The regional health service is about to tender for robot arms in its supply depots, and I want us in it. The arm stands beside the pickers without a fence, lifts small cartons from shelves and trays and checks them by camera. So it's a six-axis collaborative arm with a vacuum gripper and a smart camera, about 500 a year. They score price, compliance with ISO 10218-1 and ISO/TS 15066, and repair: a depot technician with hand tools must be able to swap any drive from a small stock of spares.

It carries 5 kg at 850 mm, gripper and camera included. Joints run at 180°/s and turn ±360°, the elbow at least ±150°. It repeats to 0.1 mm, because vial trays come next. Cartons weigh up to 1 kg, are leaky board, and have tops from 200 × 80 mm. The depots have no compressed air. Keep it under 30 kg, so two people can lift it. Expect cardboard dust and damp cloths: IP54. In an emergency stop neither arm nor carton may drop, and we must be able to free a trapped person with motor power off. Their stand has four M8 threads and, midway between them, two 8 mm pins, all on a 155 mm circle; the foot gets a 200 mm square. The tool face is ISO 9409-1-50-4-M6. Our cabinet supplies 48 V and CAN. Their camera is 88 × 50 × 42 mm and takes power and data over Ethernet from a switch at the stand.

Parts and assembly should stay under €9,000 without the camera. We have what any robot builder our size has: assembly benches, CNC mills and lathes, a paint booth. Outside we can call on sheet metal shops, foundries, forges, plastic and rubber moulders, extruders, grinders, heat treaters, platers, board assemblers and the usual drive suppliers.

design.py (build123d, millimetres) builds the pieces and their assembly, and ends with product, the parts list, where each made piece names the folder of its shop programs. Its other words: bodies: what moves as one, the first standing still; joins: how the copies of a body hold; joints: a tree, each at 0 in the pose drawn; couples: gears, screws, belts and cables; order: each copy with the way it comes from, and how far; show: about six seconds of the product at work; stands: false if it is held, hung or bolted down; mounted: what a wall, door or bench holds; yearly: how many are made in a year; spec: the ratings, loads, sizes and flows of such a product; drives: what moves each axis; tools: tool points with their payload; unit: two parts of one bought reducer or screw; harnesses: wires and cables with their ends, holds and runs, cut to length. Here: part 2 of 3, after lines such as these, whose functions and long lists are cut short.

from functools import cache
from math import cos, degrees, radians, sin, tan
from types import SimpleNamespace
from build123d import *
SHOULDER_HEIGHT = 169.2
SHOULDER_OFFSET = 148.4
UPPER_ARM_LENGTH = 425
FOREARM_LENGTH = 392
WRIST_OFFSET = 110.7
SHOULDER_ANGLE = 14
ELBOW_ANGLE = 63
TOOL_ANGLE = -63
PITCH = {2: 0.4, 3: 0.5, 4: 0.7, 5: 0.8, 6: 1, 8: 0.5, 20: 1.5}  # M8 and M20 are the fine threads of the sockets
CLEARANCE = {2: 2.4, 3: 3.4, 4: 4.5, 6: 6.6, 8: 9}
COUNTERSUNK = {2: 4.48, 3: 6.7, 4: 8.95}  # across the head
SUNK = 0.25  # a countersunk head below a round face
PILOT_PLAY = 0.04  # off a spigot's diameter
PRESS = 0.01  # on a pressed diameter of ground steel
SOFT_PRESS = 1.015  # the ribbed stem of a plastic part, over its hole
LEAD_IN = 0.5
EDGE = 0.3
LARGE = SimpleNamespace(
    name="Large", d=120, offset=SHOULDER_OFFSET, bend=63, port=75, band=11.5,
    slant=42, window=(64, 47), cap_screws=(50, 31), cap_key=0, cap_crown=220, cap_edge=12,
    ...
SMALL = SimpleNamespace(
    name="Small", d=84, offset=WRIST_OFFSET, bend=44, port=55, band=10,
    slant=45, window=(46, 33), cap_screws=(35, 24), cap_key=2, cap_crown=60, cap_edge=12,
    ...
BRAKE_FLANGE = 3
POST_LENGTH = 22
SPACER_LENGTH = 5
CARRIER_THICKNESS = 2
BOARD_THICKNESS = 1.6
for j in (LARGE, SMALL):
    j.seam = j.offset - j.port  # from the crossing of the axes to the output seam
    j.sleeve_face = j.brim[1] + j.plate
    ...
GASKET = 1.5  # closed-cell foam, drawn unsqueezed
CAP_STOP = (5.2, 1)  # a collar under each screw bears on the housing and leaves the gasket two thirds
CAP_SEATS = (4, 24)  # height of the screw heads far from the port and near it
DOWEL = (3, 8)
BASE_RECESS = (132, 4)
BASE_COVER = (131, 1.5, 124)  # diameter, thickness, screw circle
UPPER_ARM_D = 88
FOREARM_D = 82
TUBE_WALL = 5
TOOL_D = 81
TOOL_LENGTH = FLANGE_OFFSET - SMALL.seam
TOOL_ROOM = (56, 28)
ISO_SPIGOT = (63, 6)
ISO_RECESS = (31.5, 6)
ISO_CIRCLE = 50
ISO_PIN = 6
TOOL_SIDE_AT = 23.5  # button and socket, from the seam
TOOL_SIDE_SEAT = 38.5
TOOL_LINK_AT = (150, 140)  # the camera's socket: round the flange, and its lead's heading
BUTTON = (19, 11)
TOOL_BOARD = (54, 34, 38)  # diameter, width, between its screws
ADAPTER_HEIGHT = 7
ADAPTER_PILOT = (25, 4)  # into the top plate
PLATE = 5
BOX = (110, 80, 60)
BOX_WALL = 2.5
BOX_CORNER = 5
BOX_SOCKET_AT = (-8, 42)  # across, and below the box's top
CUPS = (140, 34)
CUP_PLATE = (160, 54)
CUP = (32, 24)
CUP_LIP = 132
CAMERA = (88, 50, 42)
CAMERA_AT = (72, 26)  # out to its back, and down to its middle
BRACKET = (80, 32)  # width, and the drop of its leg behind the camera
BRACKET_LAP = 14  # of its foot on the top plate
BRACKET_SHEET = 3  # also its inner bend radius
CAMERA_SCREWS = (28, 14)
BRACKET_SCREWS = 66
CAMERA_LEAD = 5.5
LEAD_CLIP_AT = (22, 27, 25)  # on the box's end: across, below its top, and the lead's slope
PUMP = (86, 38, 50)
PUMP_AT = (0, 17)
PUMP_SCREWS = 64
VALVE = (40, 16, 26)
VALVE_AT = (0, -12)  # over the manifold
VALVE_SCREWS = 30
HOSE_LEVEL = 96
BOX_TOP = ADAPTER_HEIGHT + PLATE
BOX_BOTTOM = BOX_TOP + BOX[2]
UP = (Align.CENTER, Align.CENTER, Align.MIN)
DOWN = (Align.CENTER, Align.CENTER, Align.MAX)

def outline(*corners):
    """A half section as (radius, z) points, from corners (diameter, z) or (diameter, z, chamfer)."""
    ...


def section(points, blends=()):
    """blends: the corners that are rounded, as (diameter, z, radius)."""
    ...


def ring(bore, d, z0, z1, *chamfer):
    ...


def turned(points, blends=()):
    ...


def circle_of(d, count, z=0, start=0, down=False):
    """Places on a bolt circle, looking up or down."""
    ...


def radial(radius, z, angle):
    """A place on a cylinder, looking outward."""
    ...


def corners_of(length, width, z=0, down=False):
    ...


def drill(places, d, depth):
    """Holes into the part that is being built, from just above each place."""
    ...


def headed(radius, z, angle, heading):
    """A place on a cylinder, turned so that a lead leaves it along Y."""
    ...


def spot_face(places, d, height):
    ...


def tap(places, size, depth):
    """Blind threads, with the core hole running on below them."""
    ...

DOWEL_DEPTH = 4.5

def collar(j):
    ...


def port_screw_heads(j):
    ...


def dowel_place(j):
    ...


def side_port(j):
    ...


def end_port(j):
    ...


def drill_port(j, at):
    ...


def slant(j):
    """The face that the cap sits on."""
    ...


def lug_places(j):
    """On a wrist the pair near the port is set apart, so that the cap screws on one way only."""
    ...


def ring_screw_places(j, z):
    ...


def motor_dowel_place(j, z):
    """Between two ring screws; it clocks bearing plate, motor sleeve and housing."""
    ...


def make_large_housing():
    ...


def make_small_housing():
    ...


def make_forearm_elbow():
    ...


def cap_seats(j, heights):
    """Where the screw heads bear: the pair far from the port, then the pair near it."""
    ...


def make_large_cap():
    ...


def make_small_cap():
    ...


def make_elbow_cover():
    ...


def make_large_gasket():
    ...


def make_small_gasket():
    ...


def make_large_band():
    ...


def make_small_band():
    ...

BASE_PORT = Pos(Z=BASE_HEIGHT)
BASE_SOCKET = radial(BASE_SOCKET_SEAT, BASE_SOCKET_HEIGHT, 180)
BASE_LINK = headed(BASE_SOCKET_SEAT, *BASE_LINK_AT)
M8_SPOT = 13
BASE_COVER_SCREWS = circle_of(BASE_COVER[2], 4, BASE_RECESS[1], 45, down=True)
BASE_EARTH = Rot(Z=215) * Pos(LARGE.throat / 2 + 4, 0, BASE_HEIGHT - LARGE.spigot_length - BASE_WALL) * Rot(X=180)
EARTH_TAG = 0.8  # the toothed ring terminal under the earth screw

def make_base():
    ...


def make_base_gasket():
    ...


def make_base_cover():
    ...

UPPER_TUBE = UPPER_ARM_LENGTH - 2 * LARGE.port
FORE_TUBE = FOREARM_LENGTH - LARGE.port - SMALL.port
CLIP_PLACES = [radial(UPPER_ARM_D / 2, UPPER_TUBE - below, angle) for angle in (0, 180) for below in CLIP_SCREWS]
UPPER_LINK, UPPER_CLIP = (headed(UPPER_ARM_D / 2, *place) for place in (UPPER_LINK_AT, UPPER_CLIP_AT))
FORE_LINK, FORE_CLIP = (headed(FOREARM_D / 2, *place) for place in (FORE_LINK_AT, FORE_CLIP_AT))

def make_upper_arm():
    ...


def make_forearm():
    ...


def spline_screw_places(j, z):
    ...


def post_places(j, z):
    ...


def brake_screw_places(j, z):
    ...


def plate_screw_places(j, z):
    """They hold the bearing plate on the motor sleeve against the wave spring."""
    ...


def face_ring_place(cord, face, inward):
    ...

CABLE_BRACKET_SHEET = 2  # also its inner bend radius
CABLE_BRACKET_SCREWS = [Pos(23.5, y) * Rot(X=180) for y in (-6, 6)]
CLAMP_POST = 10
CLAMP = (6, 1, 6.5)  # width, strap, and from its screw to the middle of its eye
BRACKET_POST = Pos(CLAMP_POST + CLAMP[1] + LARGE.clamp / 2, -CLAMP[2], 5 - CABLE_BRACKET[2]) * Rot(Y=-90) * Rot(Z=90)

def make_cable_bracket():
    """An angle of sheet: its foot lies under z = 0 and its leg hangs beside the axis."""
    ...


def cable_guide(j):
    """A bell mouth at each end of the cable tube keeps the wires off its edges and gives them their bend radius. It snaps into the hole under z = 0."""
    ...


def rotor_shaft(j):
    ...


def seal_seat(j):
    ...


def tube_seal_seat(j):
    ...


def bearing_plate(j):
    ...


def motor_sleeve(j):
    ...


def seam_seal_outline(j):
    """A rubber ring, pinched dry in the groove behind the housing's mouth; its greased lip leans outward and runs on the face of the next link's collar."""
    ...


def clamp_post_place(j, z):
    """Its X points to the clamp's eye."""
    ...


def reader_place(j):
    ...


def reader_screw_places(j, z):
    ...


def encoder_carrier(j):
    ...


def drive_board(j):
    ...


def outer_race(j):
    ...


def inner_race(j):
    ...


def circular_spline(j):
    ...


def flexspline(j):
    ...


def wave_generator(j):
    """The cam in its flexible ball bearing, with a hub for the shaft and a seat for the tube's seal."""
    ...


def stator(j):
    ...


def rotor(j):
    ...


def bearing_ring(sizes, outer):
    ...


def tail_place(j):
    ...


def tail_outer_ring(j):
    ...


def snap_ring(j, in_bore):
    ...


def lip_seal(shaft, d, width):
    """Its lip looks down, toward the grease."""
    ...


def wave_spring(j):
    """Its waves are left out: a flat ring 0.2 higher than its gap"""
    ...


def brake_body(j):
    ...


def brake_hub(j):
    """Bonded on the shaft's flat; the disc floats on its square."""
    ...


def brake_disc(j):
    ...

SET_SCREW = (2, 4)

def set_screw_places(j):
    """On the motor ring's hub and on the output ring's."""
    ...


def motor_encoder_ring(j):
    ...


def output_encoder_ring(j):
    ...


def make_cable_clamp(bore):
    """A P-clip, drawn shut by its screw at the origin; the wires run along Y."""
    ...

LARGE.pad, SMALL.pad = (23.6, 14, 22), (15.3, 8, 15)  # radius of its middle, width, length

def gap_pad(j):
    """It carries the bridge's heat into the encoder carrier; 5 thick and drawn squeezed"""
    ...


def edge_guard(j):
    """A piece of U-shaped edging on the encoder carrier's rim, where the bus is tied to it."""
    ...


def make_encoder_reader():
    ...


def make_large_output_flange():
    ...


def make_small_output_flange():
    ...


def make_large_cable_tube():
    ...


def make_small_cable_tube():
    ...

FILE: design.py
def make_large_cable_guide():
    return cable_guide(LARGE)


def make_small_cable_guide():
    return cable_guide(SMALL)


def make_large_rotor_shaft():
    return rotor_shaft(LARGE)


def make_small_rotor_shaft():
    return rotor_shaft(SMALL)


def make_large_bearing_plate():
    return bearing_plate(LARGE)


def make_small_bearing_plate():
    return bearing_plate(SMALL)


def make_large_motor_sleeve():
    return motor_sleeve(LARGE)


def make_small_motor_sleeve():
    return motor_sleeve(SMALL)


def make_large_seam_seal():
    return turned(seam_seal_outline(LARGE))


def make_small_seam_seal():
    return turned(seam_seal_outline(SMALL))


def make_large_encoder_carrier():
    return encoder_carrier(LARGE)


def make_small_encoder_carrier():
    return encoder_carrier(SMALL)


def make_large_drive_board():
    return drive_board(LARGE)


def make_small_drive_board():
    return drive_board(SMALL)


# ---- Tool flange. Its origin is the middle of its port.

TOOL_FACE = Pos(Z=-TOOL_LENGTH)
TOOL_BOLTS = circle_of(ISO_CIRCLE, 4, 0, 45, down=True)
TOOL_THREAD = 9.5  # the core holes have flat bottoms, which leave a wall to the board's room
TOOL_PIN = Pos(Y=ISO_CIRCLE / 2) * Rot(X=180)
TOOL_PIN_DEPTH = 8
TOOL_DOWEL = (ISO_PIN, 16, -0.01)  # 6 h8: it slides in the flange and in the top plate
TOOL_DOWEL_SEAT = 5.98  # and is tight in the adapter
TOOL_BUTTON = radial(TOOL_SIDE_SEAT, -TOOL_SIDE_AT, -90)
TOOL_SOCKET = radial(TOOL_SIDE_SEAT, -TOOL_SIDE_AT, 90)
TOOL_LINK = headed(TOOL_D / 2, -TOOL_SIDE_AT, *TOOL_LINK_AT)
TOOL_LAMP = radial(TOOL_D / 2, -TOOL_SIDE_AT - 2.2, -62)
LIGHT_PIPE = 28
POST_THREAD = 7
TOOL_POST_ANGLE = 25
TOOL_POSTS = circle_of(TOOL_BOARD[2], 2, -TOOL_ROOM[1], TOOL_POST_ANGLE)
TOOL_TIE = Pos(-8, -6)  # the bus is tied to the board between two holes
TOOL_CONVERTER = Pos(-2, 2)  # under the board, on a gap pad
TOOL_PAD = (6, 6, 3.3)  # 4 thick and drawn squeezed


def tool_flange_outline():
    j, face = SMALL, -TOOL_LENGTH
    return outline(
        (0, face + ISO_RECESS[1]), (ISO_RECESS[0], face + ISO_RECESS[1]), (ISO_RECESS[0], face, LEAD_IN), (ISO_SPIGOT[0], face, LEAD_IN),
        (ISO_SPIGOT[0], face + ISO_SPIGOT[1]), (TOOL_D, face + ISO_SPIGOT[1], 2), (TOOL_D, -j.band), (collar(j), -j.band), (collar(j), 0),
        (j.spigot, 0, LEAD_IN), (j.spigot, -j.spigot_length), (TOOL_ROOM[0], -j.spigot_length), (TOOL_ROOM[0], -TOOL_ROOM[1]), (0, -TOOL_ROOM[1]))


def make_tool_flange():
    with BuildPart() as part:
        revolve(section(tool_flange_outline()), Axis.Z)
        drill_port(SMALL, Pos())
        tap([TOOL_FACE * place for place in TOOL_BOLTS], 6, TOOL_THREAD)
        drill([TOOL_FACE * TOOL_PIN], ISO_PIN, TOOL_PIN_DEPTH)
        tap(TOOL_POSTS, 3, POST_THREAD)
        with BuildSketch(TOOL_BUTTON):
            SlotOverall(BUTTON[0] + 0.4, BUTTON[1] + 0.4, rotation=90)
        extrude(amount=4, mode=Mode.SUBTRACT)
        spot_face([TOOL_SOCKET], M8_SPOT, 4)
        drill([TOOL_BUTTON, TOOL_SOCKET], 8, 13)
        drill([TOOL_LINK], 8, 14)
        drill([TOOL_LAMP], 3, 14)
    return part.part


def make_tool_board():
    with BuildPart() as part:
        with BuildSketch():
            Circle(TOOL_BOARD[0] / 2)
            Rectangle(2 * TOOL_BOARD[0], TOOL_BOARD[1], mode=Mode.INTERSECT)
            with PolarLocations(TOOL_BOARD[2] / 2, 2, TOOL_POST_ANGLE):
                Circle(1.6, mode=Mode.SUBTRACT)
            with Locations(TOOL_TIE), GridLocations(5, 0, 2, 1):
                Circle(1.3, mode=Mode.SUBTRACT)
        extrude(amount=BOARD_THICKNESS)
    return part.part


def make_tool_gap_pad():
    with BuildPart() as part:
        Box(*TOOL_PAD, align=UP)
    return part.part


def make_teach_button():
    with BuildPart() as part:
        with BuildSketch():
            SlotOverall(*BUTTON, rotation=90)
        extrude(amount=3.5)
        fillet(part.faces().sort_by(Axis.Z)[-1].edges(), 1.2)
        Cylinder(4 * SOFT_PRESS, 9, align=DOWN)
    return part.part


def make_light_pipe():
    """Its slanted end lies under the tool board's lamp and turns the light outward."""
    with BuildPart() as part:
        revolve(section(outline((0, -LIGHT_PIPE), (2.9, -LIGHT_PIPE), (2.9, -9), (3 * SOFT_PRESS, -8), (3 * SOFT_PRESS, 0.4, EDGE), (0, 0.4))), Axis.Z)
        split(bisect_by=Plane((0, 0, 1.3 - LIGHT_PIPE), z_dir=(-1, 0, 1)), keep=Keep.TOP)
    return part.part


def panel_socket(thread, length, flange, nose, height):
    """Its thread goes into the wall below z = 0; above stand a hexagon and the coupling."""
    with BuildPart() as part:
        Cylinder(thread / 2, length, align=DOWN)
        with BuildSketch():
            RegularPolygon(flange / 2, 6)
        extrude(amount=4)
        Cylinder(nose / 2, height, align=UP)
        drill([Pos(Z=height)], nose * 0.75, height - 5)
    return part.part


def make_base_socket():
    with BuildPart() as part:
        add(panel_socket(20, 8, 27.6, 23, 22))
        for start, radius in ((0, 1), (45, 0.5)):
            with Locations(*circle_of(11, 4, 5, start)):
                Cylinder(radius, 11, align=UP)
    return part.part


def make_tool_socket():
    return panel_socket(8, 7, 12, 8, 10)


PLUG_BEND = (17, 18)  # the angled M8 plug: its axis above the wall, and its reach


def make_tool_plug():
    with BuildPart() as part:
        revolve(section(outline((8, 4.5), (10, 4.5), (10, 11), (9.4, 11), (9.4, PLUG_BEND[0] + 5, 1.5), (0, PLUG_BEND[0] + 5), (0, 10), (8, 10))), Axis.Z)
        with Locations(Pos(Z=PLUG_BEND[0]) * Rot(X=-90)):
            Cone(4.2, 3.2, PLUG_BEND[1], align=UP)
    return part.part


# ---- Gripper. Origin in the middle of the tool flange's face, Z toward the wrist, X along the box.

BOX_PORTS = (BOX[0] - 2 * BOX_CORNER, BOX[1] - 2 * BOX_CORNER)
BOX_RIB = (8, 8)  # round each dowel
BOX_END_WALL = 4
BOX_DOWELS = [Pos(x * BOX_PORTS[0] / 2, -22) for x in (-1, 1)]  # the gripper comes off the top plate by its four upper screws, and goes back on these
BOX_SOCKET = Pos(-BOX[0] / 2, BOX_SOCKET_AT[0], BOX[2] - BOX_SOCKET_AT[1]) * Rot(Y=-90)
LEAD_CLIP = Pos(BOX[0] / 2, LEAD_CLIP_AT[0], BOX[2] - LEAD_CLIP_AT[1]) * Rot(Y=90) * Rot(Z=LEAD_CLIP_AT[2]) * Pos(X=-CLAMP[2])  # its screw
STEM_HOLE = 8.5
VENT = 6
VENTS = [Pos(16 * x, -28) for x in (-1, 0, 1)]  # the pump blows out and the release valve draws in through these
CUP_PLATE_SCREWS = [Pos(*middle) * Pos(X=x * span / 2) for middle, span in ((PUMP_AT, PUMP_SCREWS), (VALVE_AT, VALVE_SCREWS)) for x in (-1, 1)]
CAMERA_HOLES = [Pos(0, BRACKET_SHEET - CAMERA_AT[0], ADAPTER_HEIGHT - CAMERA_AT[1]) * Rot(X=-90) * place for place in corners_of(*CAMERA_SCREWS)]
BRACKET_HOLES = [Pos(x * BRACKET_SCREWS / 2, (BRACKET_LAP - BOX[1]) / 2) for x in (-1, 1)]
BRACKET_NOTCH = ISO_SPIGOT[0] + 2  # round the adapter


def adapter_outline():
    upper, lower, foot = ISO_RECESS[0] - PILOT_PLAY, ADAPTER_PILOT[0] - PILOT_PLAY, -ADAPTER_HEIGHT - ADAPTER_PILOT[1]
    return outline((20, foot, LEAD_IN), (lower, foot, LEAD_IN), (lower, -ADAPTER_HEIGHT), (ISO_SPIGOT[0], -ADAPTER_HEIGHT, LEAD_IN), (ISO_SPIGOT[0], 0, LEAD_IN),
                   (upper, 0), (upper, 4, LEAD_IN), (20, 4, LEAD_IN))


def make_gripper_adapter():
    with BuildPart() as part:
        revolve(section(adapter_outline()), Axis.Z)
        drill([Pos(Z=-ADAPTER_HEIGHT) * place for place in TOOL_BOLTS], CLEARANCE[6], ADAPTER_HEIGHT)
        drill([Pos(Z=-ADAPTER_HEIGHT) * TOOL_PIN], TOOL_DOWEL_SEAT, ADAPTER_HEIGHT)
    return part.part


TOP_PLATE_FITS = [([Pos()], ADAPTER_PILOT[0]), (BOX_DOWELS[:1], DOWEL[0] + 0.03)]
# The second pin of each pair only clocks the plate: it stands in a slot that points at the round fit
TOP_PLATE_SLOTS = [(Pos(TOOL_PIN.position) * Rot(Z=90), ISO_PIN + 0.03), (BOX_DOWELS[1], DOWEL[0] + 0.05)]
SLOT_PLAY = 1


def make_top_plate():
    with BuildPart() as part:
        with BuildSketch():
            RectangleRounded(*BOX[:2], BOX_CORNER)
            with PolarLocations(ISO_CIRCLE / 2, 4, 45):
                Circle(CLEARANCE[6] / 2, mode=Mode.SUBTRACT)
            for places, d in ((corners_of(*BOX_PORTS), CLEARANCE[4]), (BRACKET_HOLES, 4), *TOP_PLATE_FITS):
                with Locations(*places):
                    Circle(d / 2, mode=Mode.SUBTRACT)
            for place, width in TOP_PLATE_SLOTS:
                with Locations(place):
                    SlotCenterToCenter(SLOT_PLAY, width, mode=Mode.SUBTRACT)
        extrude(amount=PLATE)
    return part.part


def box_profile():
    """An extrusion with a screw port in each corner, and two ribs for the dowels."""
    with BuildSketch() as room:
        Rectangle(BOX[0] - 2 * BOX_END_WALL, BOX[1] - 2 * BOX_WALL)
        with Locations(*corners_of(*BOX_PORTS)):
            Rectangle(2 * BOX_CORNER - 1, 2 * BOX_CORNER - 1, mode=Mode.SUBTRACT)
        with Locations(*BOX_DOWELS):
            Rectangle(*BOX_RIB, mode=Mode.SUBTRACT)
        fillet(room.vertices(), 2)
    with BuildSketch() as profile:
        RectangleRounded(*BOX[:2], BOX_CORNER)
        add(room.sketch, mode=Mode.SUBTRACT)
        with Locations(*corners_of(*BOX_PORTS)):
            Circle((4 - PITCH[4]) / 2, mode=Mode.SUBTRACT)
    return profile.sketch


BOX_THREAD = 9


def make_gripper_box():
    with BuildPart() as part:
        extrude(box_profile(), BOX[2])
        drill(corners_of(*BOX_PORTS, BOX[2]) + corners_of(*BOX_PORTS, down=True), 4, BOX_THREAD)
        drill([Pos(Z=BOX[2]) * place for place in BOX_DOWELS], DOWEL[0], DOWEL_DEPTH + 1.5)
        drill([LEAD_CLIP], 3, BOX_END_WALL)
        drill([BOX_SOCKET], 8, BOX_END_WALL)
    return part.part


def make_cup_plate():
    with BuildPart() as part:
        with BuildSketch() as plate:
            Rectangle(*BOX[:2])
            Rectangle(*CUP_PLATE)
            fillet(plate.vertices(), BOX_CORNER)
            for places, d in ((corners_of(*BOX_PORTS), CLEARANCE[4]), ([*corners_of(*CUPS), Pos(*VALVE_AT)], STEM_HOLE), (CUP_PLATE_SCREWS, CLEARANCE[4]), (VENTS, VENT)):
                with Locations(*places):
                    Circle(d / 2, mode=Mode.SUBTRACT)
        extrude(amount=PLATE)
    return part.part


def make_camera_bracket():
    """An angle of sheet that carries the top plate on to the camera. Its foot lies on z = 0, notched round the tool's axis; its leg hangs behind the camera."""
    (width, drop), t = BRACKET, BRACKET_SHEET
    leg = t / 2 - CAMERA_AT[0]
    with BuildPart() as part:
        with BuildSketch(Plane.YZ):
            with BuildLine():
                FilletPolyline((BRACKET_LAP - BOX[1] / 2, t / 2), (leg, t / 2), (leg, -drop), radius=1.5 * t)
            trace(line_width=t)
        extrude(amount=width / 2, both=True)
        drill([Pos(Z=t)], BRACKET_NOTCH, t)
        drill([place * Pos(Z=t) for place in BRACKET_HOLES], CLEARANCE[4], t)
        drill(CAMERA_HOLES, CLEARANCE[3], t)
    return part.part


CAMERA_SOCKET = Pos(CAMERA[0] / 2, -32, 0) * Rot(Y=90)
CAMERA_SPARE = Pos(CAMERA[0] / 2, -15, 0) * Rot(Y=90)  # a second socket, under its cap
CAMERA_SEAM = 7  # behind the front cover's face
CAMERA_PLUG = 56


def make_camera():
    """Its back lies on y = 0 and it looks down."""
    length, depth, height = CAMERA
    with BuildPart() as part:
        Box(*CAMERA, align=(Align.CENTER, Align.MAX, Align.CENTER))
        chamfer(part.edges().filter_by(Axis.Z).group_by(Axis.Y)[0], 4)
        fillet(part.faces().filter_by(Axis.Z).edges(), 1.5)
        with BuildSketch(Plane.XZ.offset(depth)):
            with Locations((-9, 0)):
                RectangleRounded(58, 32, 3)
            with Locations((27, 0)):
                RectangleRounded(4, 32, 1.5)
        extrude(amount=-1, mode=Mode.SUBTRACT)
        with BuildSketch(Plane.XZ.offset(depth - CAMERA_SEAM)):
            Rectangle(length + 1, height + 1)
            RectangleRounded(length - 1, height - 1, 1, mode=Mode.SUBTRACT)
        extrude(amount=0.6, mode=Mode.SUBTRACT)
        with Locations((-9, -depth, height / 2)):  # the cover's finger notch
            Box(8, 8, 6, mode=Mode.SUBTRACT)
        with BuildSketch(Pos(5, -depth / 2, height / 2)):  # the status lamp
            SlotOverall(22, 10)
        extrude(amount=1, taper=30)
        with Locations(CAMERA_SPARE):
            Cylinder(6.5, 11, align=UP)
        with Locations((0, -depth / 2, -height / 2)):
            Box(length - 14, depth - 6, 5, align=DOWN)
        drill([Pos(0, -depth / 2, -height / 2 - 5) * Rot(X=180)], 24, 2)
        with Locations(CAMERA_SOCKET):
            Cylinder(7.5, 3, align=UP)
            Cylinder(6, 12, align=UP)
        drill([Rot(X=-90) * place for place in corners_of(*CAMERA_SCREWS)], 3, 7)
    return part.part


def make_camera_plug():
    """A fluted coupling nut, and a moulded body with three grip grooves."""
    with BuildPart() as part:
        revolve(section(outline((12, 4), (15, 4, LEAD_IN), (15, 16, LEAD_IN), (12, 16), (12, 18), (14, 18), (14, 42), (9, CAMERA_PLUG), (0, CAMERA_PLUG), (0, 12), (12, 12))), Axis.Z)
        drill(circle_of(16, 12, 16), 2, 12)
        for z in (31, 35, 39):
            revolve(section(ring(13, 15, z, z + 1.5)), Axis.Z, mode=Mode.SUBTRACT)
    return part.part


PUMP_HEAD = 22
# Two push-in elbows for 6 mm tube look at each other above the valve
PUMP_PORT = Pos(24, VALVE_AT[1] - PUMP_AT[1], 38) * Rot(Y=-90)
VALVE_PORT = Pos(-6, 0, VALVE[2] + 8) * Rot(Y=90)
ELBOW_BODY = (5.5, 13)


def make_vacuum_pump():
    """A head at each end of the motor."""
    length, width, height = PUMP
    with BuildPart() as part:
        with GridLocations(length - PUMP_HEAD, 0, 2, 1):
            Box(PUMP_HEAD, width, height, align=UP)
        fillet(part.edges().filter_by(Axis.Z), 4)
        with Locations(Pos(Z=width / 2) * Rot(Y=90)):
            Cylinder(width / 2 - 1, length - PUMP_HEAD)
        with Locations(PUMP_PORT):
            Cylinder(*ELBOW_BODY, align=DOWN)
        with Locations(PUMP_PORT * Pos(Z=-8) * Rot(X=-90)):
            Cylinder(4, 12, align=UP)
        drill([Pos(X=x * PUMP_SCREWS / 2) * Rot(X=180) for x in (-1, 1)], 4, 7)
    return part.part


def make_vacuum_valve():
    with BuildPart() as part:
        Box(*VALVE, align=UP)
        fillet(part.edges().filter_by(Axis.Z), 2)
        with Locations(VALVE_PORT):
            Cylinder(*ELBOW_BODY, align=DOWN)
        with Locations(VALVE_PORT * Pos(Z=-8) * Rot(Y=90)):
            Cylinder(4, 10, align=UP)
        drill([Pos(X=x * VALVE_SCREWS / 2) * Rot(X=180) for x in (-1, 1)], 4, 7)
        drill([Rot(X=180)], 8, 8)
    return part.part


MAIN_AIR_WAY = 5
AIR_WAY = 4
HOSE = 6
HOSE_DROP = HOSE_LEVEL - BOX_BOTTOM - PLATE
TEE = (16, 26)  # diameter and length of its run
TEE_HUB = (15, 12)  # diameter, and its reach below the run
PLUG_IN = (8, 9)  # the stem of a Y: diameter, and its depth in the tee
COLLET = (15, 4, 10)  # diameter, height and neck
WYE = (13, 21, 12)  # its twin barrels: diameter, length and pitch
WYE_AT = 19  # from the middle of the tee
RELEASE_COLLAR = (11, 2)  # of a 6 mm push-in port: diameter and thickness
TEE_PORTS = [radial(TEE[1] / 2, -HOSE_DROP, angle) for angle in (180, 0)]
WYE_NECK = WYE_AT - TEE[1] / 2
WYE_PORTS = [Pos(0, y * WYE[2] / 2, WYE_NECK + WYE[1]) for y in (-1, 1)]


def push_in_port(d, length):
    """A barrel below z = 0 that ends in its release collar."""
    collar_d, thickness = RELEASE_COLLAR
    return turned(outline((0, -length), (d, -length, 1.5), (d, -thickness - 1, LEAD_IN), (HOSE + 2, -thickness - 1), (HOSE + 2, -thickness),
                          (collar_d, -thickness), (collar_d, 0, LEAD_IN), (0, 0)))


def make_manifold():
    """A swivel branch tee; z = 0 is the underside of the cup plate."""
    with BuildPart() as part:
        revolve(section(outline((0, PLATE + 6), (8, PLATE + 6), (8, -5), (TEE_HUB[0], -5, 1), (TEE_HUB[0], -HOSE_DROP - TEE_HUB[1], 2), (0, -HOSE_DROP - TEE_HUB[1]))), Axis.Z)
        with BuildSketch():
            RegularPolygon(7, 6, major_radius=False)
        extrude(amount=-5)
        add(TEE_PORTS[0] * turned(outline((0, -TEE[1]), (TEE[0], -TEE[1], 1), (TEE[0], 0, 1), (0, 0))))
        drill(TEE_PORTS, COLLET[2], COLLET[1])
        drill(TEE_PORTS, *PLUG_IN)
        drill(TEE_PORTS[:1], MAIN_AIR_WAY + 1, TEE[1])
        drill([Pos(Z=PLATE + 6)], MAIN_AIR_WAY, PLATE + 6 + HOSE_DROP)
    return part.part


def make_manifold_collet():
    """It grips the stem in its bore, and lets go when it is pressed."""
    d, height, neck = COLLET
    return turned(outline((PLUG_IN[0], -height), (neck, -height), (neck, 1), (d, 1), (d, height, LEAD_IN), (PLUG_IN[0], height, LEAD_IN)))


def make_hose_wye():
    """A plug-in Y: its stem goes into the tee below z = 0."""
    (d, length, pitch), stem = WYE, PLUG_IN[0] * SOFT_PRESS
    with BuildPart() as part:
        revolve(section(outline((0, -PLUG_IN[1]), (stem, -PLUG_IN[1], LEAD_IN), (stem, WYE_NECK), (d + 1, WYE_NECK, 2), (d + 1, WYE_NECK + 11, 2), (0, WYE_NECK + 11))), Axis.Z)
        barrel = push_in_port(d, length - 3)
        with Locations(*WYE_PORTS):
            add(barrel)
        drill(WYE_PORTS, AIR_WAY, length - 6)
        drill([Pos(Z=-PLUG_IN[1]) * Rot(X=180)], MAIN_AIR_WAY, PLUG_IN[1] + WYE_NECK + 9)
        drill([radial(pitch / 2, WYE_NECK + 8, 90)], AIR_WAY - 0.5, pitch)
    return part.part


STEM_DROP = CUP_LIP - CUP[1] - BOX_BOTTOM - PLATE
STEM_PORT = 13


def make_cup_stem():
    """M8 above z = 0; two hexagons with a push-in side port between them and the cup's nipple below."""
    with BuildPart() as part:
        revolve(section(outline((0, 17), (8, 17, 1), (8, 0), (10, 0), (10, -STEM_DROP), (6, -STEM_DROP), (6, -STEM_DROP - 3),
                                (8, -STEM_DROP - 3), (6, -STEM_DROP - 6), (0, -STEM_DROP - 6))), Axis.Z)
        for z, height in ((0, 4), (4 - STEM_DROP, 4)):
            with BuildSketch(Plane.XY.offset(z)):
                RegularPolygon(7.5, 6)
            extrude(amount=-height)
        add(Pos(Z=-HOSE_DROP) * turned(ring(8, 14, -7.2, 7.2, LEAD_IN)))
        add(radial(STEM_PORT, -HOSE_DROP, 0) * push_in_port(RELEASE_COLLAR[0] + 1, STEM_PORT))
        drill([Pos(Z=-STEM_DROP - 6) * Rot(X=180)], 3, STEM_DROP + 9 - HOSE_DROP)
        drill([radial(STEM_PORT, -HOSE_DROP, 0)], AIR_WAY, STEM_PORT)
    return part.part


def make_suction_cup():
    d, height = CUP
    return turned(outline((6, 0), (16, 0, 1), (17, -4), (d - 5, -9, 1), (d - 13, -14), (d, -height + 0.8), (d, -height), (d - 2, -height),
                          (d - 17, -14), (d - 10, -9), (9, -6.5), (9, -3), (6, -3)))


# ---- Standard parts

HEADS = {"ISO4762": {2: (3.8, 2, 1.5), 3: (5.5, 3, 2.5), 4: (7, 4, 3), 6: (10, 6, 5)}, "ISO7380": {3: (5.7, 1.65, 2), 4: (7.6, 2.2, 2.5)},
         "ISO10642": {size: (d, (d - size) / 2, size / 2 + 0.5) for size, d in COUNTERSUNK.items()}}


@cache
def make_screw(standard, size, length):
    d, height, key = HEADS[standard][size]
    head = {"ISO4762": [(size, 0), (d, 0), (d, height, size / 12), (0, height)],
            "ISO7380": [(size, 0), (d, 0), (d, height * 0.15), (d * 0.88, height * 0.45), (d * 0.5, height), (0, height)],
            "ISO10642": [(size, -height), (d, 0), (0, 0)]}[standard]
    with BuildPart() as part:
        revolve(section(outline((0, -length), (size, -length, size * 0.12), *head)), Axis.Z)
        with BuildSketch(Plane.XY.offset(head[-1][1])):
            RegularPolygon(key / 2, 6, major_radius=False)
        extrude(amount=-height * 0.55, mode=Mode.SUBTRACT)
    return part.part


def make_set_screw():
    size, length = SET_SCREW
    with BuildPart() as part:
        revolve(section(outline((0, -length), (size, -length, size * 0.12), (size, 0), (0, 0))), Axis.Z)
        with BuildSketch():
            RegularPolygon(0.45, 6, major_radius=False)
        extrude(amount=-1.5, mode=Mode.SUBTRACT)
    return part.part


def make_dowel(d, length, over=PRESS):
    return turned(outline((0, 0), (d + over, 0, EDGE), (d + over, length, EDGE), (0, length)))


def make_standoff(length, stud, thread):
    with BuildPart() as part:
        with BuildSketch():
            RegularPolygon(2.5, 6, major_radius=False, rotation=30)
        extrude(amount=length)
        if stud:
            Cylinder(1.5, stud, align=DOWN)
        drill([Pos(Z=length)], 3, thread)
    return part.part


TIE_MOUNT = (10, 10, 4)
TIE_AT = 65  # from the ends of an arm tube
ELBOW_TIE_AT = 54  # the first one in the forearm


def make_tie_mount():
    """It holds only runs that lie still. Its bed of epoxy takes the curve of the wall, and is drawn as part of it"""
    with BuildPart() as part:
        Box(*TIE_MOUNT, align=UP)
        with Locations(Pos(Z=FOREARM_D / 2 - TUBE_WALL) * Rot(Y=90)):
            Sphere(FOREARM_D / 2 - TUBE_WALL, rotation=(0, 0, 180), mode=Mode.INTERSECT)
        with Locations((0, 0, 2.4)):
            Box(3.5, TIE_MOUNT[1], 1.4, mode=Mode.SUBTRACT)
    return part.part


def make_stem_nut():
    with BuildPart() as part:
        with BuildSketch():
            RegularPolygon(6.5, 6, major_radius=False)
            Circle(4, mode=Mode.SUBTRACT)
        extrude(amount=6.8)
    return part.part


# ---- Where everything stands

X, Y, Z = Vector(1, 0, 0), Vector(0, 1, 0), Vector(0, 0, 1)
UPPER = Z.rotate(Axis.Y, SHOULDER_ANGLE)
FORE = Z.rotate(Axis.Y, SHOULDER_ANGLE + ELBOW_ANGLE)
SHOULDER = Z * SHOULDER_HEIGHT - Y * SHOULDER_OFFSET
ELBOW = SHOULDER + UPPER * UPPER_ARM_LENGTH
WRIST = ELBOW + Y * SHOULDER_OFFSET + FORE * FOREARM_LENGTH


def frame(origin, port, drive):
    return Plane(origin, x_dir=port, z_dir=drive).location


LARGE.housings = [frame(Z * SHOULDER_HEIGHT, -Y, Z), frame(SHOULDER, UPPER, -Y), frame(ELBOW, -UPPER, -Y)]
SMALL.housings = [frame(WRIST, -FORE, Y), frame(WRIST - Y * WRIST_OFFSET, Y, -X), frame(WRIST + (X - Y) * WRIST_OFFSET, -X, Z)]
FOREARM_ELBOW = frame(ELBOW + Y * SHOULDER_OFFSET, FORE, Y)
TOOL = Pos(SMALL.housings[2].position - Z * SMALL.seam) * Rot(Z=TOOL_ANGLE)
GRIPPER = TOOL * TOOL_FACE
UNDER_BOX = GRIPPER * Pos(Z=-BOX_BOTTOM)
UNDER_PLATE = UNDER_BOX * Pos(Z=-PLATE)
PUMP_PLACE, VALVE_PLACE, MANIFOLD_PLACE = UNDER_BOX * Pos(*PUMP_AT), UNDER_BOX * Pos(*VALVE_AT), UNDER_PLATE * Pos(*VALVE_AT)
CAMERA_MOUNT = GRIPPER * Pos(Z=-ADAPTER_HEIGHT)
CAMERA_PLACE = GRIPPER * Pos(0, -CAMERA_AT[0], -CAMERA_AT[1])
WYES = [MANIFOLD_PLACE * place for place in TEE_PORTS]
STEM_TURN = 55  # the far stems' ports are turned toward their Y
STEMS = [UNDER_PLATE * place * Rot(Z=angle) for place, angle in zip(corners_of(*CUPS), (0, -STEM_TURN, 180, 180 + STEM_TURN))]
M8_SOCKETS = [TOOL * TOOL_SOCKET, UNDER_BOX * BOX_SOCKET]
TOOL_BOARD_PLACE = TOOL * Pos(Z=SPACER_LENGTH - TOOL_ROOM[1])

# The ports that take an output flange come first, then those that take a tube
LARGE.outputs = [BASE_PORT, LARGE.housings[0] * side_port(LARGE), FOREARM_ELBOW * end_port(LARGE)]
LARGE.ports = [*LARGE.outputs, *[place * side_port(LARGE) for place in (*LARGE.housings[1:], FOREARM_ELBOW)]]
SMALL.outputs = [SMALL.housings[1] * side_port(SMALL), SMALL.housings[2] * side_port(SMALL), TOOL]
SMALL.ports = [*SMALL.outputs, SMALL.housings[0] * side_port(SMALL)]
for j in (LARGE, SMALL):
    j.drives = [place * Pos(Z=-j.seam) for place in j.housings]
    j.caps = [place * slant(j) * Pos(Z=CAP_STOP[1]) for place in j.housings]
    j.guides = [place for drive, output in zip(j.drives, j.outputs)
                for place in (drive * Pos(Z=j.board_at + BOARD_THICKNESS), output * Pos(Z=-j.spigot_length) * Rot(X=180))]
    j.posts = [place * clamp_post_place(j, j.board_at + BOARD_THICKNESS) for place in j.drives]
CABLE_BRACKETS = [place * Pos(Z=-LARGE.spigot_length) for place in LARGE.outputs[::2]]
BRACKET_POSTS = [place * BRACKET_POST for place in CABLE_BRACKETS]
CLAMP_POSTS = [*LARGE.posts, *SMALL.posts, *BRACKET_POSTS]
BASE_CLAMP = 5.3  # for the thicker wires that feed the whole arm
TOOL_CLAMP = 2.8  # for the nine wires that go on to the tool
TIE_MOUNTS = [port * radial(d / 2 - TUBE_WALL, z, 90) * Rot(X=180)
              for port, d, length, first in ((LARGE.ports[3], UPPER_ARM_D, UPPER_TUBE, TIE_AT), (LARGE.ports[5], FOREARM_D, FORE_TUBE, ELBOW_TIE_AT))
              for z in (first, length - TIE_AT)]
LINK_SOCKETS = [TOOL * TOOL_LINK, LARGE.ports[5] * FORE_LINK, LARGE.ports[3] * UPPER_LINK, BASE_LINK]
LEAD_CLIPS = [UNDER_BOX * LEAD_CLIP, LARGE.ports[5] * FORE_CLIP, LARGE.ports[3] * UPPER_CLIP]
COVER_PLACE = FOREARM_ELBOW * slant(LARGE) * Pos(Z=CAP_STOP[1])

def at(frames, piece, *places):
    """A copy at each place in each frame."""
    return [f * place * piece for f in frames for place in places or [Pos()]]


def in_every_drive(piece, places):
    return [copy for j in (LARGE, SMALL) for copy in at(j.drives, piece, *places(j))]


def o_ring(bore, cord):
    with BuildPart() as part:
        Torus((bore + cord) / 2, cord / 2)
    return part.part


SCREWS = {
    "Large flange screw": ("ISO10642", 4, 10), "Large port screw": ("ISO10642", 4, 12), "Small port screw": ("ISO10642", 3, 10),
    "Large ring screw": ("ISO4762", 4, 40), "Small ring screw": ("ISO4762", 3, 25),
    "Large spline screw": ("ISO4762", 4, 20), "Small spline screw": ("ISO4762", 3, 16),
    **{f"{j.name} plate screw": ("ISO10642", 2, j.plate_screw[0]) for j in (LARGE, SMALL)},
    **dict.fromkeys(("Post screw", "Clamp screw", "Bracket screw", "Lead clip screw"), ("ISO7380", 3, 6)),
    "Brake screw": ("ISO4762", 3, 8), "Reader screw": ("ISO4762", 2, 5), "Board screw": ("ISO7380", 3, 5), "Earth screw": ("ISO4762", 4, 6),
    "Short cap screw": ("ISO7380", 3, 10), "Long cap screw": ("ISO4762", 3, 30), "Base cover screw": ("ISO7380", 3, 6), "Blanking screw": ("ISO10642", 3, 6),
    "Flange bolt": ("ISO4762", 6, 20), "Box screw": ("ISO7380", 4, 12), "Gripper screw": ("ISO7380", 4, 10), "Camera screw": ("ISO4762", 3, 8),
}
POST = (POST_LENGTH, 8, 7)  # length, stud, depth of thread
SPACER = (SPACER_LENGTH, 6, 4.3)


def screw(name):
    return make_screw(*SCREWS[name])


if __name__ == "__main__":
    assembly = Compound(children=[
        Pos() * make_base(),  # Base-1
        Pos(Z=BASE_RECESS[1] + CAP_STOP[1] - GASKET) * make_base_gasket(),  # Base gasket-1
        Pos(Z=BASE_RECESS[1] - BASE_COVER[1]) * make_base_cover(),  # Base cover-1
        *at(BASE_COVER_SCREWS, screw("Base cover screw"), Pos(Z=BASE_COVER[1])),  # Base cover screw
        BASE_SOCKET * make_base_socket(),  # Base socket-1
        BASE_EARTH * Pos(Z=EARTH_TAG) * screw("Earth screw"),  # Earth screw-1
        LARGE.ports[3] * make_upper_arm(),  # Upper arm-1
        *at([LARGE.ports[3] * place for place in CLIP_PLACES], screw("Blanking screw"), Pos(Z=-SUNK)),  # Blanking screw
        FOREARM_ELBOW * make_forearm_elbow(),  # Forearm elbow-1
        COVER_PLACE * make_elbow_cover(),  # Elbow cover-1
        LARGE.ports[5] * make_forearm(),  # Forearm-1
        *at(TIE_MOUNTS, make_tie_mount()),  # Tie mount
        *at(LARGE.housings, make_large_housing()),  # Large housing
        *at(LARGE.caps, make_large_cap()),  # Large cap
        *at(LARGE.caps, make_large_gasket(), Pos(Z=-CAP_STOP[1])),  # Large gasket
        *at(LARGE.ports, make_large_band()),  # Large band
        *at(LARGE.ports, o_ring(LARGE.groove[0], LARGE.cord), Pos(Z=LARGE.groove[1] + LARGE.groove[2] / 2)),  # Large O ring
        *at(LARGE.outputs, screw("Large flange screw"), *port_screw_heads(LARGE)),  # Large flange screw
        *at(LARGE.ports[len(LARGE.outputs):], screw("Large port screw"), *port_screw_heads(LARGE)),  # Large port screw
        *at(LARGE.ports, make_dowel(*DOWEL), dowel_place(LARGE) * Pos(Z=DOWEL_DEPTH - DOWEL[1])),  # Port dowel
        *at(LARGE.outputs, make_large_output_flange()),  # Large output flange
        *at(LARGE.outputs, make_large_cable_tube()),  # Large cable tube
        *at(LARGE.outputs, o_ring(*LARGE.spline_ring), face_ring_place(LARGE.spline_ring[1], LARGE.spline_span[0], -1)),  # Large spline O ring
        *at(LARGE.outputs, circular_spline(LARGE)),  # Large circular spline
        *at(LARGE.outputs, inner_race(LARGE)),  # Large inner race
        *at(LARGE.outputs, screw("Large spline screw"), *spline_screw_places(LARGE, LARGE.counterbore[1] - LARGE.spigot_length)),  # Large spline screw
        *at(LARGE.drives, output_encoder_ring(LARGE), Pos(Z=LARGE.shaft_top)),  # Large output encoder ring
        *at(LARGE.drives, make_large_seam_seal()),  # Large seam seal
        *at(LARGE.drives, outer_race(LARGE)),  # Large outer race
        *at(LARGE.drives, flexspline(LARGE)),  # Large flexspline
        *at(LARGE.drives, wave_generator(LARGE)),  # Large wave generator
        *at(LARGE.drives, screw("Large ring screw"), *ring_screw_places(LARGE, LARGE.ring_face)),  # Large ring screw
        *at(LARGE.drives, make_large_bearing_plate()),  # Large bearing plate
        *at(LARGE.drives, o_ring(*LARGE.brim_ring), face_ring_place(LARGE.brim_ring[1], LARGE.brim[1], 1)),  # Large brim O ring
        *at(LARGE.drives, screw("Large plate screw"), *plate_screw_places(LARGE, LARGE.brim[1] + LARGE.plate_screw[1])),  # Large plate screw
        *at(LARGE.drives, lip_seal(*LARGE.seal), Pos(Z=seal_seat(LARGE))),  # Large shaft seal
        *at(LARGE.drives, lip_seal(*LARGE.tube_seal), Pos(Z=tube_seal_seat(LARGE))),  # Large tube seal
        *at(LARGE.drives, make_large_motor_sleeve()),  # Large motor sleeve
        *at(LARGE.drives, stator(LARGE)),  # Large stator
        *at(LARGE.drives, rotor(LARGE)),  # Large rotor
        *at(LARGE.drives, make_large_rotor_shaft()),  # Large rotor shaft
        *at(LARGE.drives, bearing_ring(LARGE.bearing, outer=False), Pos(Z=LARGE.front_seat), Pos(Z=LARGE.rear_seat)),  # Large bearing inner ring
        *at(LARGE.drives, bearing_ring(LARGE.bearing, outer=True), Pos(Z=LARGE.front_seat), Pos(Z=LARGE.rear_seat)),  # Large bearing outer ring
        *at(LARGE.drives, snap_ring(LARGE, in_bore=False)),  # Large shaft snap ring
        *at(LARGE.drives, snap_ring(LARGE, in_bore=True)),  # Large bore snap ring
        *at(LARGE.drives, wave_spring(LARGE), Pos(Z=LARGE.back - LARGE.lip) * Rot(X=180)),  # Large wave spring
        *at(LARGE.drives, brake_body(LARGE), Pos(Z=LARGE.back)),  # Large brake
        *at(LARGE.drives, brake_disc(LARGE), Pos(Z=LARGE.back)),  # Large brake disc
        *at(LARGE.drives, brake_hub(LARGE), Pos(Z=LARGE.back)),  # Large brake hub
        *at(LARGE.drives, motor_encoder_ring(LARGE), Pos(Z=LARGE.shaft_top)),  # Large motor encoder ring
        *at(LARGE.drives, make_large_encoder_carrier(), Pos(Z=LARGE.carrier)),  # Large encoder carrier
        *at(LARGE.drives, tail_outer_ring(LARGE), tail_place(LARGE)),  # Large tail bearing outer ring
        *at(LARGE.drives, bearing_ring(LARGE.tail, outer=False), tail_place(LARGE)),  # Large tail bearing inner ring
        *at(LARGE.drives, gap_pad(LARGE), Pos(Z=LARGE.carrier + CARRIER_THICKNESS)),  # Large gap pad
        *at(LARGE.drives, edge_guard(LARGE), Pos(Z=LARGE.carrier)),  # Large edge guard
        *at(LARGE.drives, make_large_drive_board(), Pos(Z=LARGE.board_at)),  # Large drive board
        *at(LARGE.guides, make_large_cable_guide()),  # Large cable guide
        *at(SMALL.housings, make_small_housing()),  # Small housing
        *at(SMALL.caps, make_small_cap()),  # Small cap
        *at(SMALL.caps, make_small_gasket(), Pos(Z=-CAP_STOP[1])),  # Small gasket
        *at(SMALL.ports, make_small_band()),  # Small band
        *at(SMALL.ports, o_ring(SMALL.groove[0], SMALL.cord), Pos(Z=SMALL.groove[1] + SMALL.groove[2] / 2)),  # Small O ring
        *at(SMALL.ports, screw("Small port screw"), *port_screw_heads(SMALL)),  # Small port screw
        *at(SMALL.ports, make_dowel(*DOWEL), dowel_place(SMALL) * Pos(Z=DOWEL_DEPTH - DOWEL[1])),  # Port dowel
        *at(SMALL.outputs, make_small_output_flange()),  # Small output flange
        *at(SMALL.outputs, make_small_cable_tube()),  # Small cable tube
        *at(SMALL.outputs, o_ring(*SMALL.spline_ring), face_ring_place(SMALL.spline_ring[1], SMALL.spline_span[0], -1)),  # Small spline O ring
        *at(SMALL.outputs, circular_spline(SMALL)),  # Small circular spline
        *at(SMALL.outputs, inner_race(SMALL)),  # Small inner race
        *at(SMALL.outputs, screw("Small spline screw"), *spline_screw_places(SMALL, SMALL.counterbore[1] - SMALL.spigot_length)),  # Small spline screw
        *at(SMALL.drives, output_encoder_ring(SMALL), Pos(Z=SMALL.shaft_top)),  # Small output encoder ring
        *at(SMALL.drives, make_small_seam_seal()),  # Small seam seal
        *at(SMALL.drives, outer_race(SMALL)),  # Small outer race
        *at(SMALL.drives, flexspline(SMALL)),  # Small flexspline
        *at(SMALL.drives, wave_generator(SMALL)),  # Small wave generator
        *at(SMALL.drives, screw("Small ring screw"), *ring_screw_places(SMALL, SMALL.ring_face)),  # Small ring screw
        *at(SMALL.drives, make_small_bearing_plate()),  # Small bearing plate
        *at(SMALL.drives, o_ring(*SMALL.brim_ring), face_ring_place(SMALL.brim_ring[1], SMALL.brim[1], 1)),  # Small brim O ring
        *at(SMALL.drives, screw("Small plate screw"), *plate_screw_places(SMALL, SMALL.brim[1] + SMALL.plate_screw[1])),  # Small plate screw
        *at(SMALL.drives, lip_seal(*SMALL.seal), Pos(Z=seal_seat(SMALL))),  # Small shaft seal
        *at(SMALL.drives, lip_seal(*SMALL.tube_seal), Pos(Z=tube_seal_seat(SMALL))),  # Small tube seal
        *at(SMALL.drives, make_small_motor_sleeve()),  # Small motor sleeve
        *at(SMALL.drives, stator(SMALL)),  # Small stator
        *at(SMALL.drives, rotor(SMALL)),  # Small rotor
        *at(SMALL.drives, make_small_rotor_shaft()),  # Small rotor shaft
        *at(SMALL.drives, bearing_ring(SMALL.bearing, outer=False), Pos(Z=SMALL.front_seat), Pos(Z=SMALL.rear_seat)),  # Small bearing inner ring
        *at(SMALL.drives, bearing_ring(SMALL.bearing, outer=True), Pos(Z=SMALL.front_seat), Pos(Z=SMALL.rear_seat)),  # Small bearing outer ring
        *at(SMALL.drives, snap_ring(SMALL, in_bore=False)),  # Small shaft snap ring
        *at(SMALL.drives, snap_ring(SMALL, in_bore=True)),  # Small bore snap ring
        *at(SMALL.drives, wave_spring(SMALL), Pos(Z=SMALL.back - SMALL.lip) * Rot(X=180)),  # Small wave spring
        *at(SMALL.drives, brake_body(SMALL), Pos(Z=SMALL.back)),  # Small brake
        *at(SMALL.drives, brake_disc(SMALL), Pos(Z=SMALL.back)),  # Small brake disc
        *at(SMALL.drives, brake_hub(SMALL), Pos(Z=SMALL.back)),  # Small brake hub
        *at(SMALL.drives, motor_encoder_ring(SMALL), Pos(Z=SMALL.shaft_top)),  # Small motor encoder ring
        *at(SMALL.drives, make_small_encoder_carrier(), Pos(Z=SMALL.carrier)),  # Small encoder carrier
        *at(SMALL.drives, tail_outer_ring(SMALL), tail_place(SMALL)),  # Small tail bearing outer ring
        *at(SMALL.drives, bearing_ring(SMALL.tail, outer=False), tail_place(SMALL)),  # Small tail bearing inner ring
        *at(SMALL.drives, gap_pad(SMALL), Pos(Z=SMALL.carrier + CARRIER_THICKNESS)),  # Small gap pad
        *at(SMALL.drives, edge_guard(SMALL), Pos(Z=SMALL.carrier)),  # Small edge guard
        *at(SMALL.drives, make_small_drive_board(), Pos(Z=SMALL.board_at)),  # Small drive board
        *at(SMALL.guides, make_small_cable_guide()),  # Small cable guide
        COVER_PLACE * Pos(Z=-CAP_STOP[1]) * make_large_gasket(),  # Large gasket-4
        *in_every_drive(screw("Brake screw"), lambda j: brake_screw_places(j, j.back + BRAKE_FLANGE)),  # Brake screw
        *in_every_drive(make_standoff(*POST), lambda j: post_places(j, j.back + BRAKE_FLANGE)),  # Carrier post
        *in_every_drive(make_set_screw(), lambda j: [Pos(Z=j.shaft_top) * place for place in set_screw_places(j)]),  # Set screw
        *in_every_drive(make_encoder_reader(), lambda j: [reader_place(j) * Pos(Z=j.carrier)]),  # Encoder reader
        *in_every_drive(screw("Reader screw"), lambda j: reader_screw_places(j, j.carrier + CARRIER_THICKNESS)),  # Reader screw
        *in_every_drive(make_standoff(*SPACER), lambda j: post_places(j, j.carrier + CARRIER_THICKNESS)),  # Board spacer
        *in_every_drive(screw("Board screw"), lambda j: post_places(j, j.board_at + BOARD_THICKNESS)),  # Board screw
        *in_every_drive(make_dowel(*DOWEL), lambda j: [motor_dowel_place(j, j.brim[1] + LEAD_IN + DOWEL[1])]),  # Motor dowel
        *at(CABLE_BRACKETS, make_cable_bracket()),  # Cable bracket
        *at(CABLE_BRACKETS, screw("Bracket screw"), *[place * Pos(Z=CABLE_BRACKET_SHEET) for place in CABLE_BRACKET_SCREWS]),  # Bracket screw
        *at(CLAMP_POSTS, make_standoff(CLAMP_POST, 0, CLAMP_POST)),  # Clamp post
        *at(LARGE.posts + SMALL.posts, screw("Post screw"), Pos(Z=-BOARD_THICKNESS) * Rot(X=180)),  # Post screw
        *at(BRACKET_POSTS, screw("Post screw"), Pos(Z=-CABLE_BRACKET_SHEET) * Rot(X=180)),  # Post screw
        *at(LARGE.posts[:1] + BRACKET_POSTS[:1], make_cable_clamp(BASE_CLAMP), Pos(Z=CLAMP_POST)),  # Base cable clamp
        *at(LARGE.posts[1:] + BRACKET_POSTS[1:], make_cable_clamp(LARGE.clamp), Pos(Z=CLAMP_POST)),  # Large cable clamp
        *at(SMALL.posts[:2], make_cable_clamp(SMALL.clamp), Pos(Z=CLAMP_POST)),  # Small cable clamp
        *at(SMALL.posts[2:], make_cable_clamp(TOOL_CLAMP), Pos(Z=CLAMP_POST)),  # Tool cable clamp
        *at(CLAMP_POSTS, screw("Clamp screw"), Pos(Z=CLAMP_POST + 2 * CLAMP[1])),  # Clamp screw
        *[copy for j in (LARGE, SMALL) for copy in at(j.caps, screw("Short cap screw"), *cap_seats(j, CAP_SEATS)[:2])],  # Short cap screw
        *[copy for j in (LARGE, SMALL) for copy in at(j.caps, screw("Long cap screw"), *cap_seats(j, CAP_SEATS)[2:])],  # Long cap screw
        *at([COVER_PLACE * Pos(Z=CAP_SEATS[0])], screw("Short cap screw"), *lug_places(LARGE)),  # Short cap screw
        TOOL * make_tool_flange(),  # Tool flange-1
        *at([TOOL], make_standoff(*SPACER), *TOOL_POSTS),  # Board spacer
        TOOL * TOOL_CONVERTER * Pos(Z=-TOOL_ROOM[1]) * make_tool_gap_pad(),  # Tool gap pad-1
        TOOL_BOARD_PLACE * make_tool_board(),  # Tool board-1
        *at([TOOL * Pos(Z=SPACER_LENGTH + BOARD_THICKNESS)], screw("Board screw"), *TOOL_POSTS),  # Board screw
        TOOL * TOOL_BUTTON * make_teach_button(),  # Teach button-1
        TOOL * TOOL_LAMP * make_light_pipe(),  # Light pipe-1
        *at(M8_SOCKETS, make_tool_socket()),  # Tool socket
        *at(M8_SOCKETS, make_tool_plug()),  # Tool plug
        GRIPPER * make_gripper_adapter(),  # Gripper adapter-1
        GRIPPER * TOOL_PIN * Pos(Z=-5) * make_dowel(*TOOL_DOWEL),  # Tool dowel-1
        GRIPPER * Pos(Z=-BOX_TOP) * make_top_plate(),  # Top plate-1
        *at([GRIPPER * Pos(Z=-BOX_TOP)], screw("Flange bolt"), *TOOL_BOLTS),  # Flange bolt
        UNDER_BOX * make_gripper_box(),  # Gripper box-1
        *at([UNDER_BOX * Pos(Z=BOX[2] - DOWEL_DEPTH)], make_dowel(*DOWEL), *BOX_DOWELS),  # Box dowel
        UNDER_PLATE * make_cup_plate(),  # Cup plate-1
        *at([GRIPPER], screw("Box screw"), *corners_of(*BOX_PORTS, -ADAPTER_HEIGHT), *corners_of(*BOX_PORTS, -BOX_BOTTOM - PLATE, down=True)),  # Box screw
        PUMP_PLACE * make_vacuum_pump(),  # Vacuum pump-1
        VALVE_PLACE * make_vacuum_valve(),  # Vacuum valve-1
        *at([UNDER_PLATE * place for place in CUP_PLATE_SCREWS], screw("Gripper screw"), Rot(X=180)),  # Gripper screw
        MANIFOLD_PLACE * make_manifold(),  # Manifold-1
        *at(WYES, make_manifold_collet()),  # Manifold collet
        *at(WYES, make_hose_wye()),  # Hose wye
        *at(STEMS, make_cup_stem()),  # Cup stem
        *at(STEMS, make_stem_nut(), Pos(Z=PLATE)),  # Stem nut
        *at(STEMS, make_suction_cup(), Pos(Z=-STEM_DROP)),  # Suction cup
        CAMERA_MOUNT * make_camera_bracket(),  # Camera bracket-1
        *at([CAMERA_MOUNT * Pos(Z=BRACKET_SHEET)], screw("Gripper screw"), *BRACKET_HOLES),  # Gripper screw
        CAMERA_PLACE * make_camera(),  # Camera-1
        *at([CAMERA_MOUNT], screw("Camera screw"), *CAMERA_HOLES),  # Camera screw
        *at(LINK_SOCKETS, make_tool_socket()),  # Link socket
        *at(LINK_SOCKETS, make_tool_plug()),  # Link plug
        *at(LEAD_CLIPS, make_cable_clamp(CAMERA_LEAD)),  # Lead clip
        *at(LEAD_CLIPS, screw("Lead clip screw"), Pos(Z=2 * CLAMP[1])),  # Lead clip screw
        CAMERA_PLACE * CAMERA_SOCKET * make_camera_plug(),  # Camera plug-1
    ])


# ---- The product

AXES = [  # name, size, number among its size, the body of its housing, the body of its output
    ("base", LARGE, 0, "turret", "base"), ("shoulder", LARGE, 1, "upper arm", "turret"), ("elbow", LARGE, 2, "upper arm", "forearm"),
    ("wrist 1", SMALL, 0, "forearm", "first wrist"), ("wrist 2", SMALL, 1, "first wrist", "second wrist"), ("wrist 3", SMALL, 2, "second wrist", "tool"),
]
CHAIN = ["base", "turret", "upper arm", "forearm", "first wrist", "second wrist", "tool"]
WHITE, GREY = "#e9e9e6 paint", "#46484a paint"
CASTING, BAR, SHEET = "aluminium A356", "aluminium 6061-T6", "aluminium 5052-H32"

LARGE.units = {"reducer": "strain wave reducer, hat type with crossed roller bearing, size 25, ratio 100", "motor": "frameless brushless motor 78 x 32, 48 V 530 W, 1.7 N m",
               "brake": "spring-applied brake 48 V 8 W, 2 N m", "bearing": "ball bearing 6806-2Z, 30 x 42 x 7", "tail": "flanged ball bearing F6704-2Z, 20 x 27 x 4"}
SMALL.units = {"reducer": "strain wave reducer, hat type with crossed roller bearing, size 14, ratio 100", "motor": "frameless brushless motor 50 x 16, 48 V 95 W, 0.3 N m",
               "brake": "spring-applied brake 48 V 4 W, 0.3 N m", "bearing": "ball bearing 6803-2Z, 17 x 26 x 5", "tail": "flanged ball bearing F6700-2Z, 10 x 15 x 4"}
LARGE.torque, SMALL.torque = (125, 204), (14, 36)  # N m, rated and peak, within the motor's torque at 73% efficiency and the reducer's limits


def names(piece, group=0, count=1):
    return [f"{piece}-{group * count + k + 1}" for k in range(count)]


def way(place, direction=Z):
    return (place * Pos(direction)).position - place.position


def spot(place, *point):
    return (place * Pos(*point)).position


def male(size, z0, z1, pitch=None):
    return {"male": True, "d": size, "pitch": pitch or PITCH[size], "from": [0, 0, z0], "to": [0, 0, z1]}
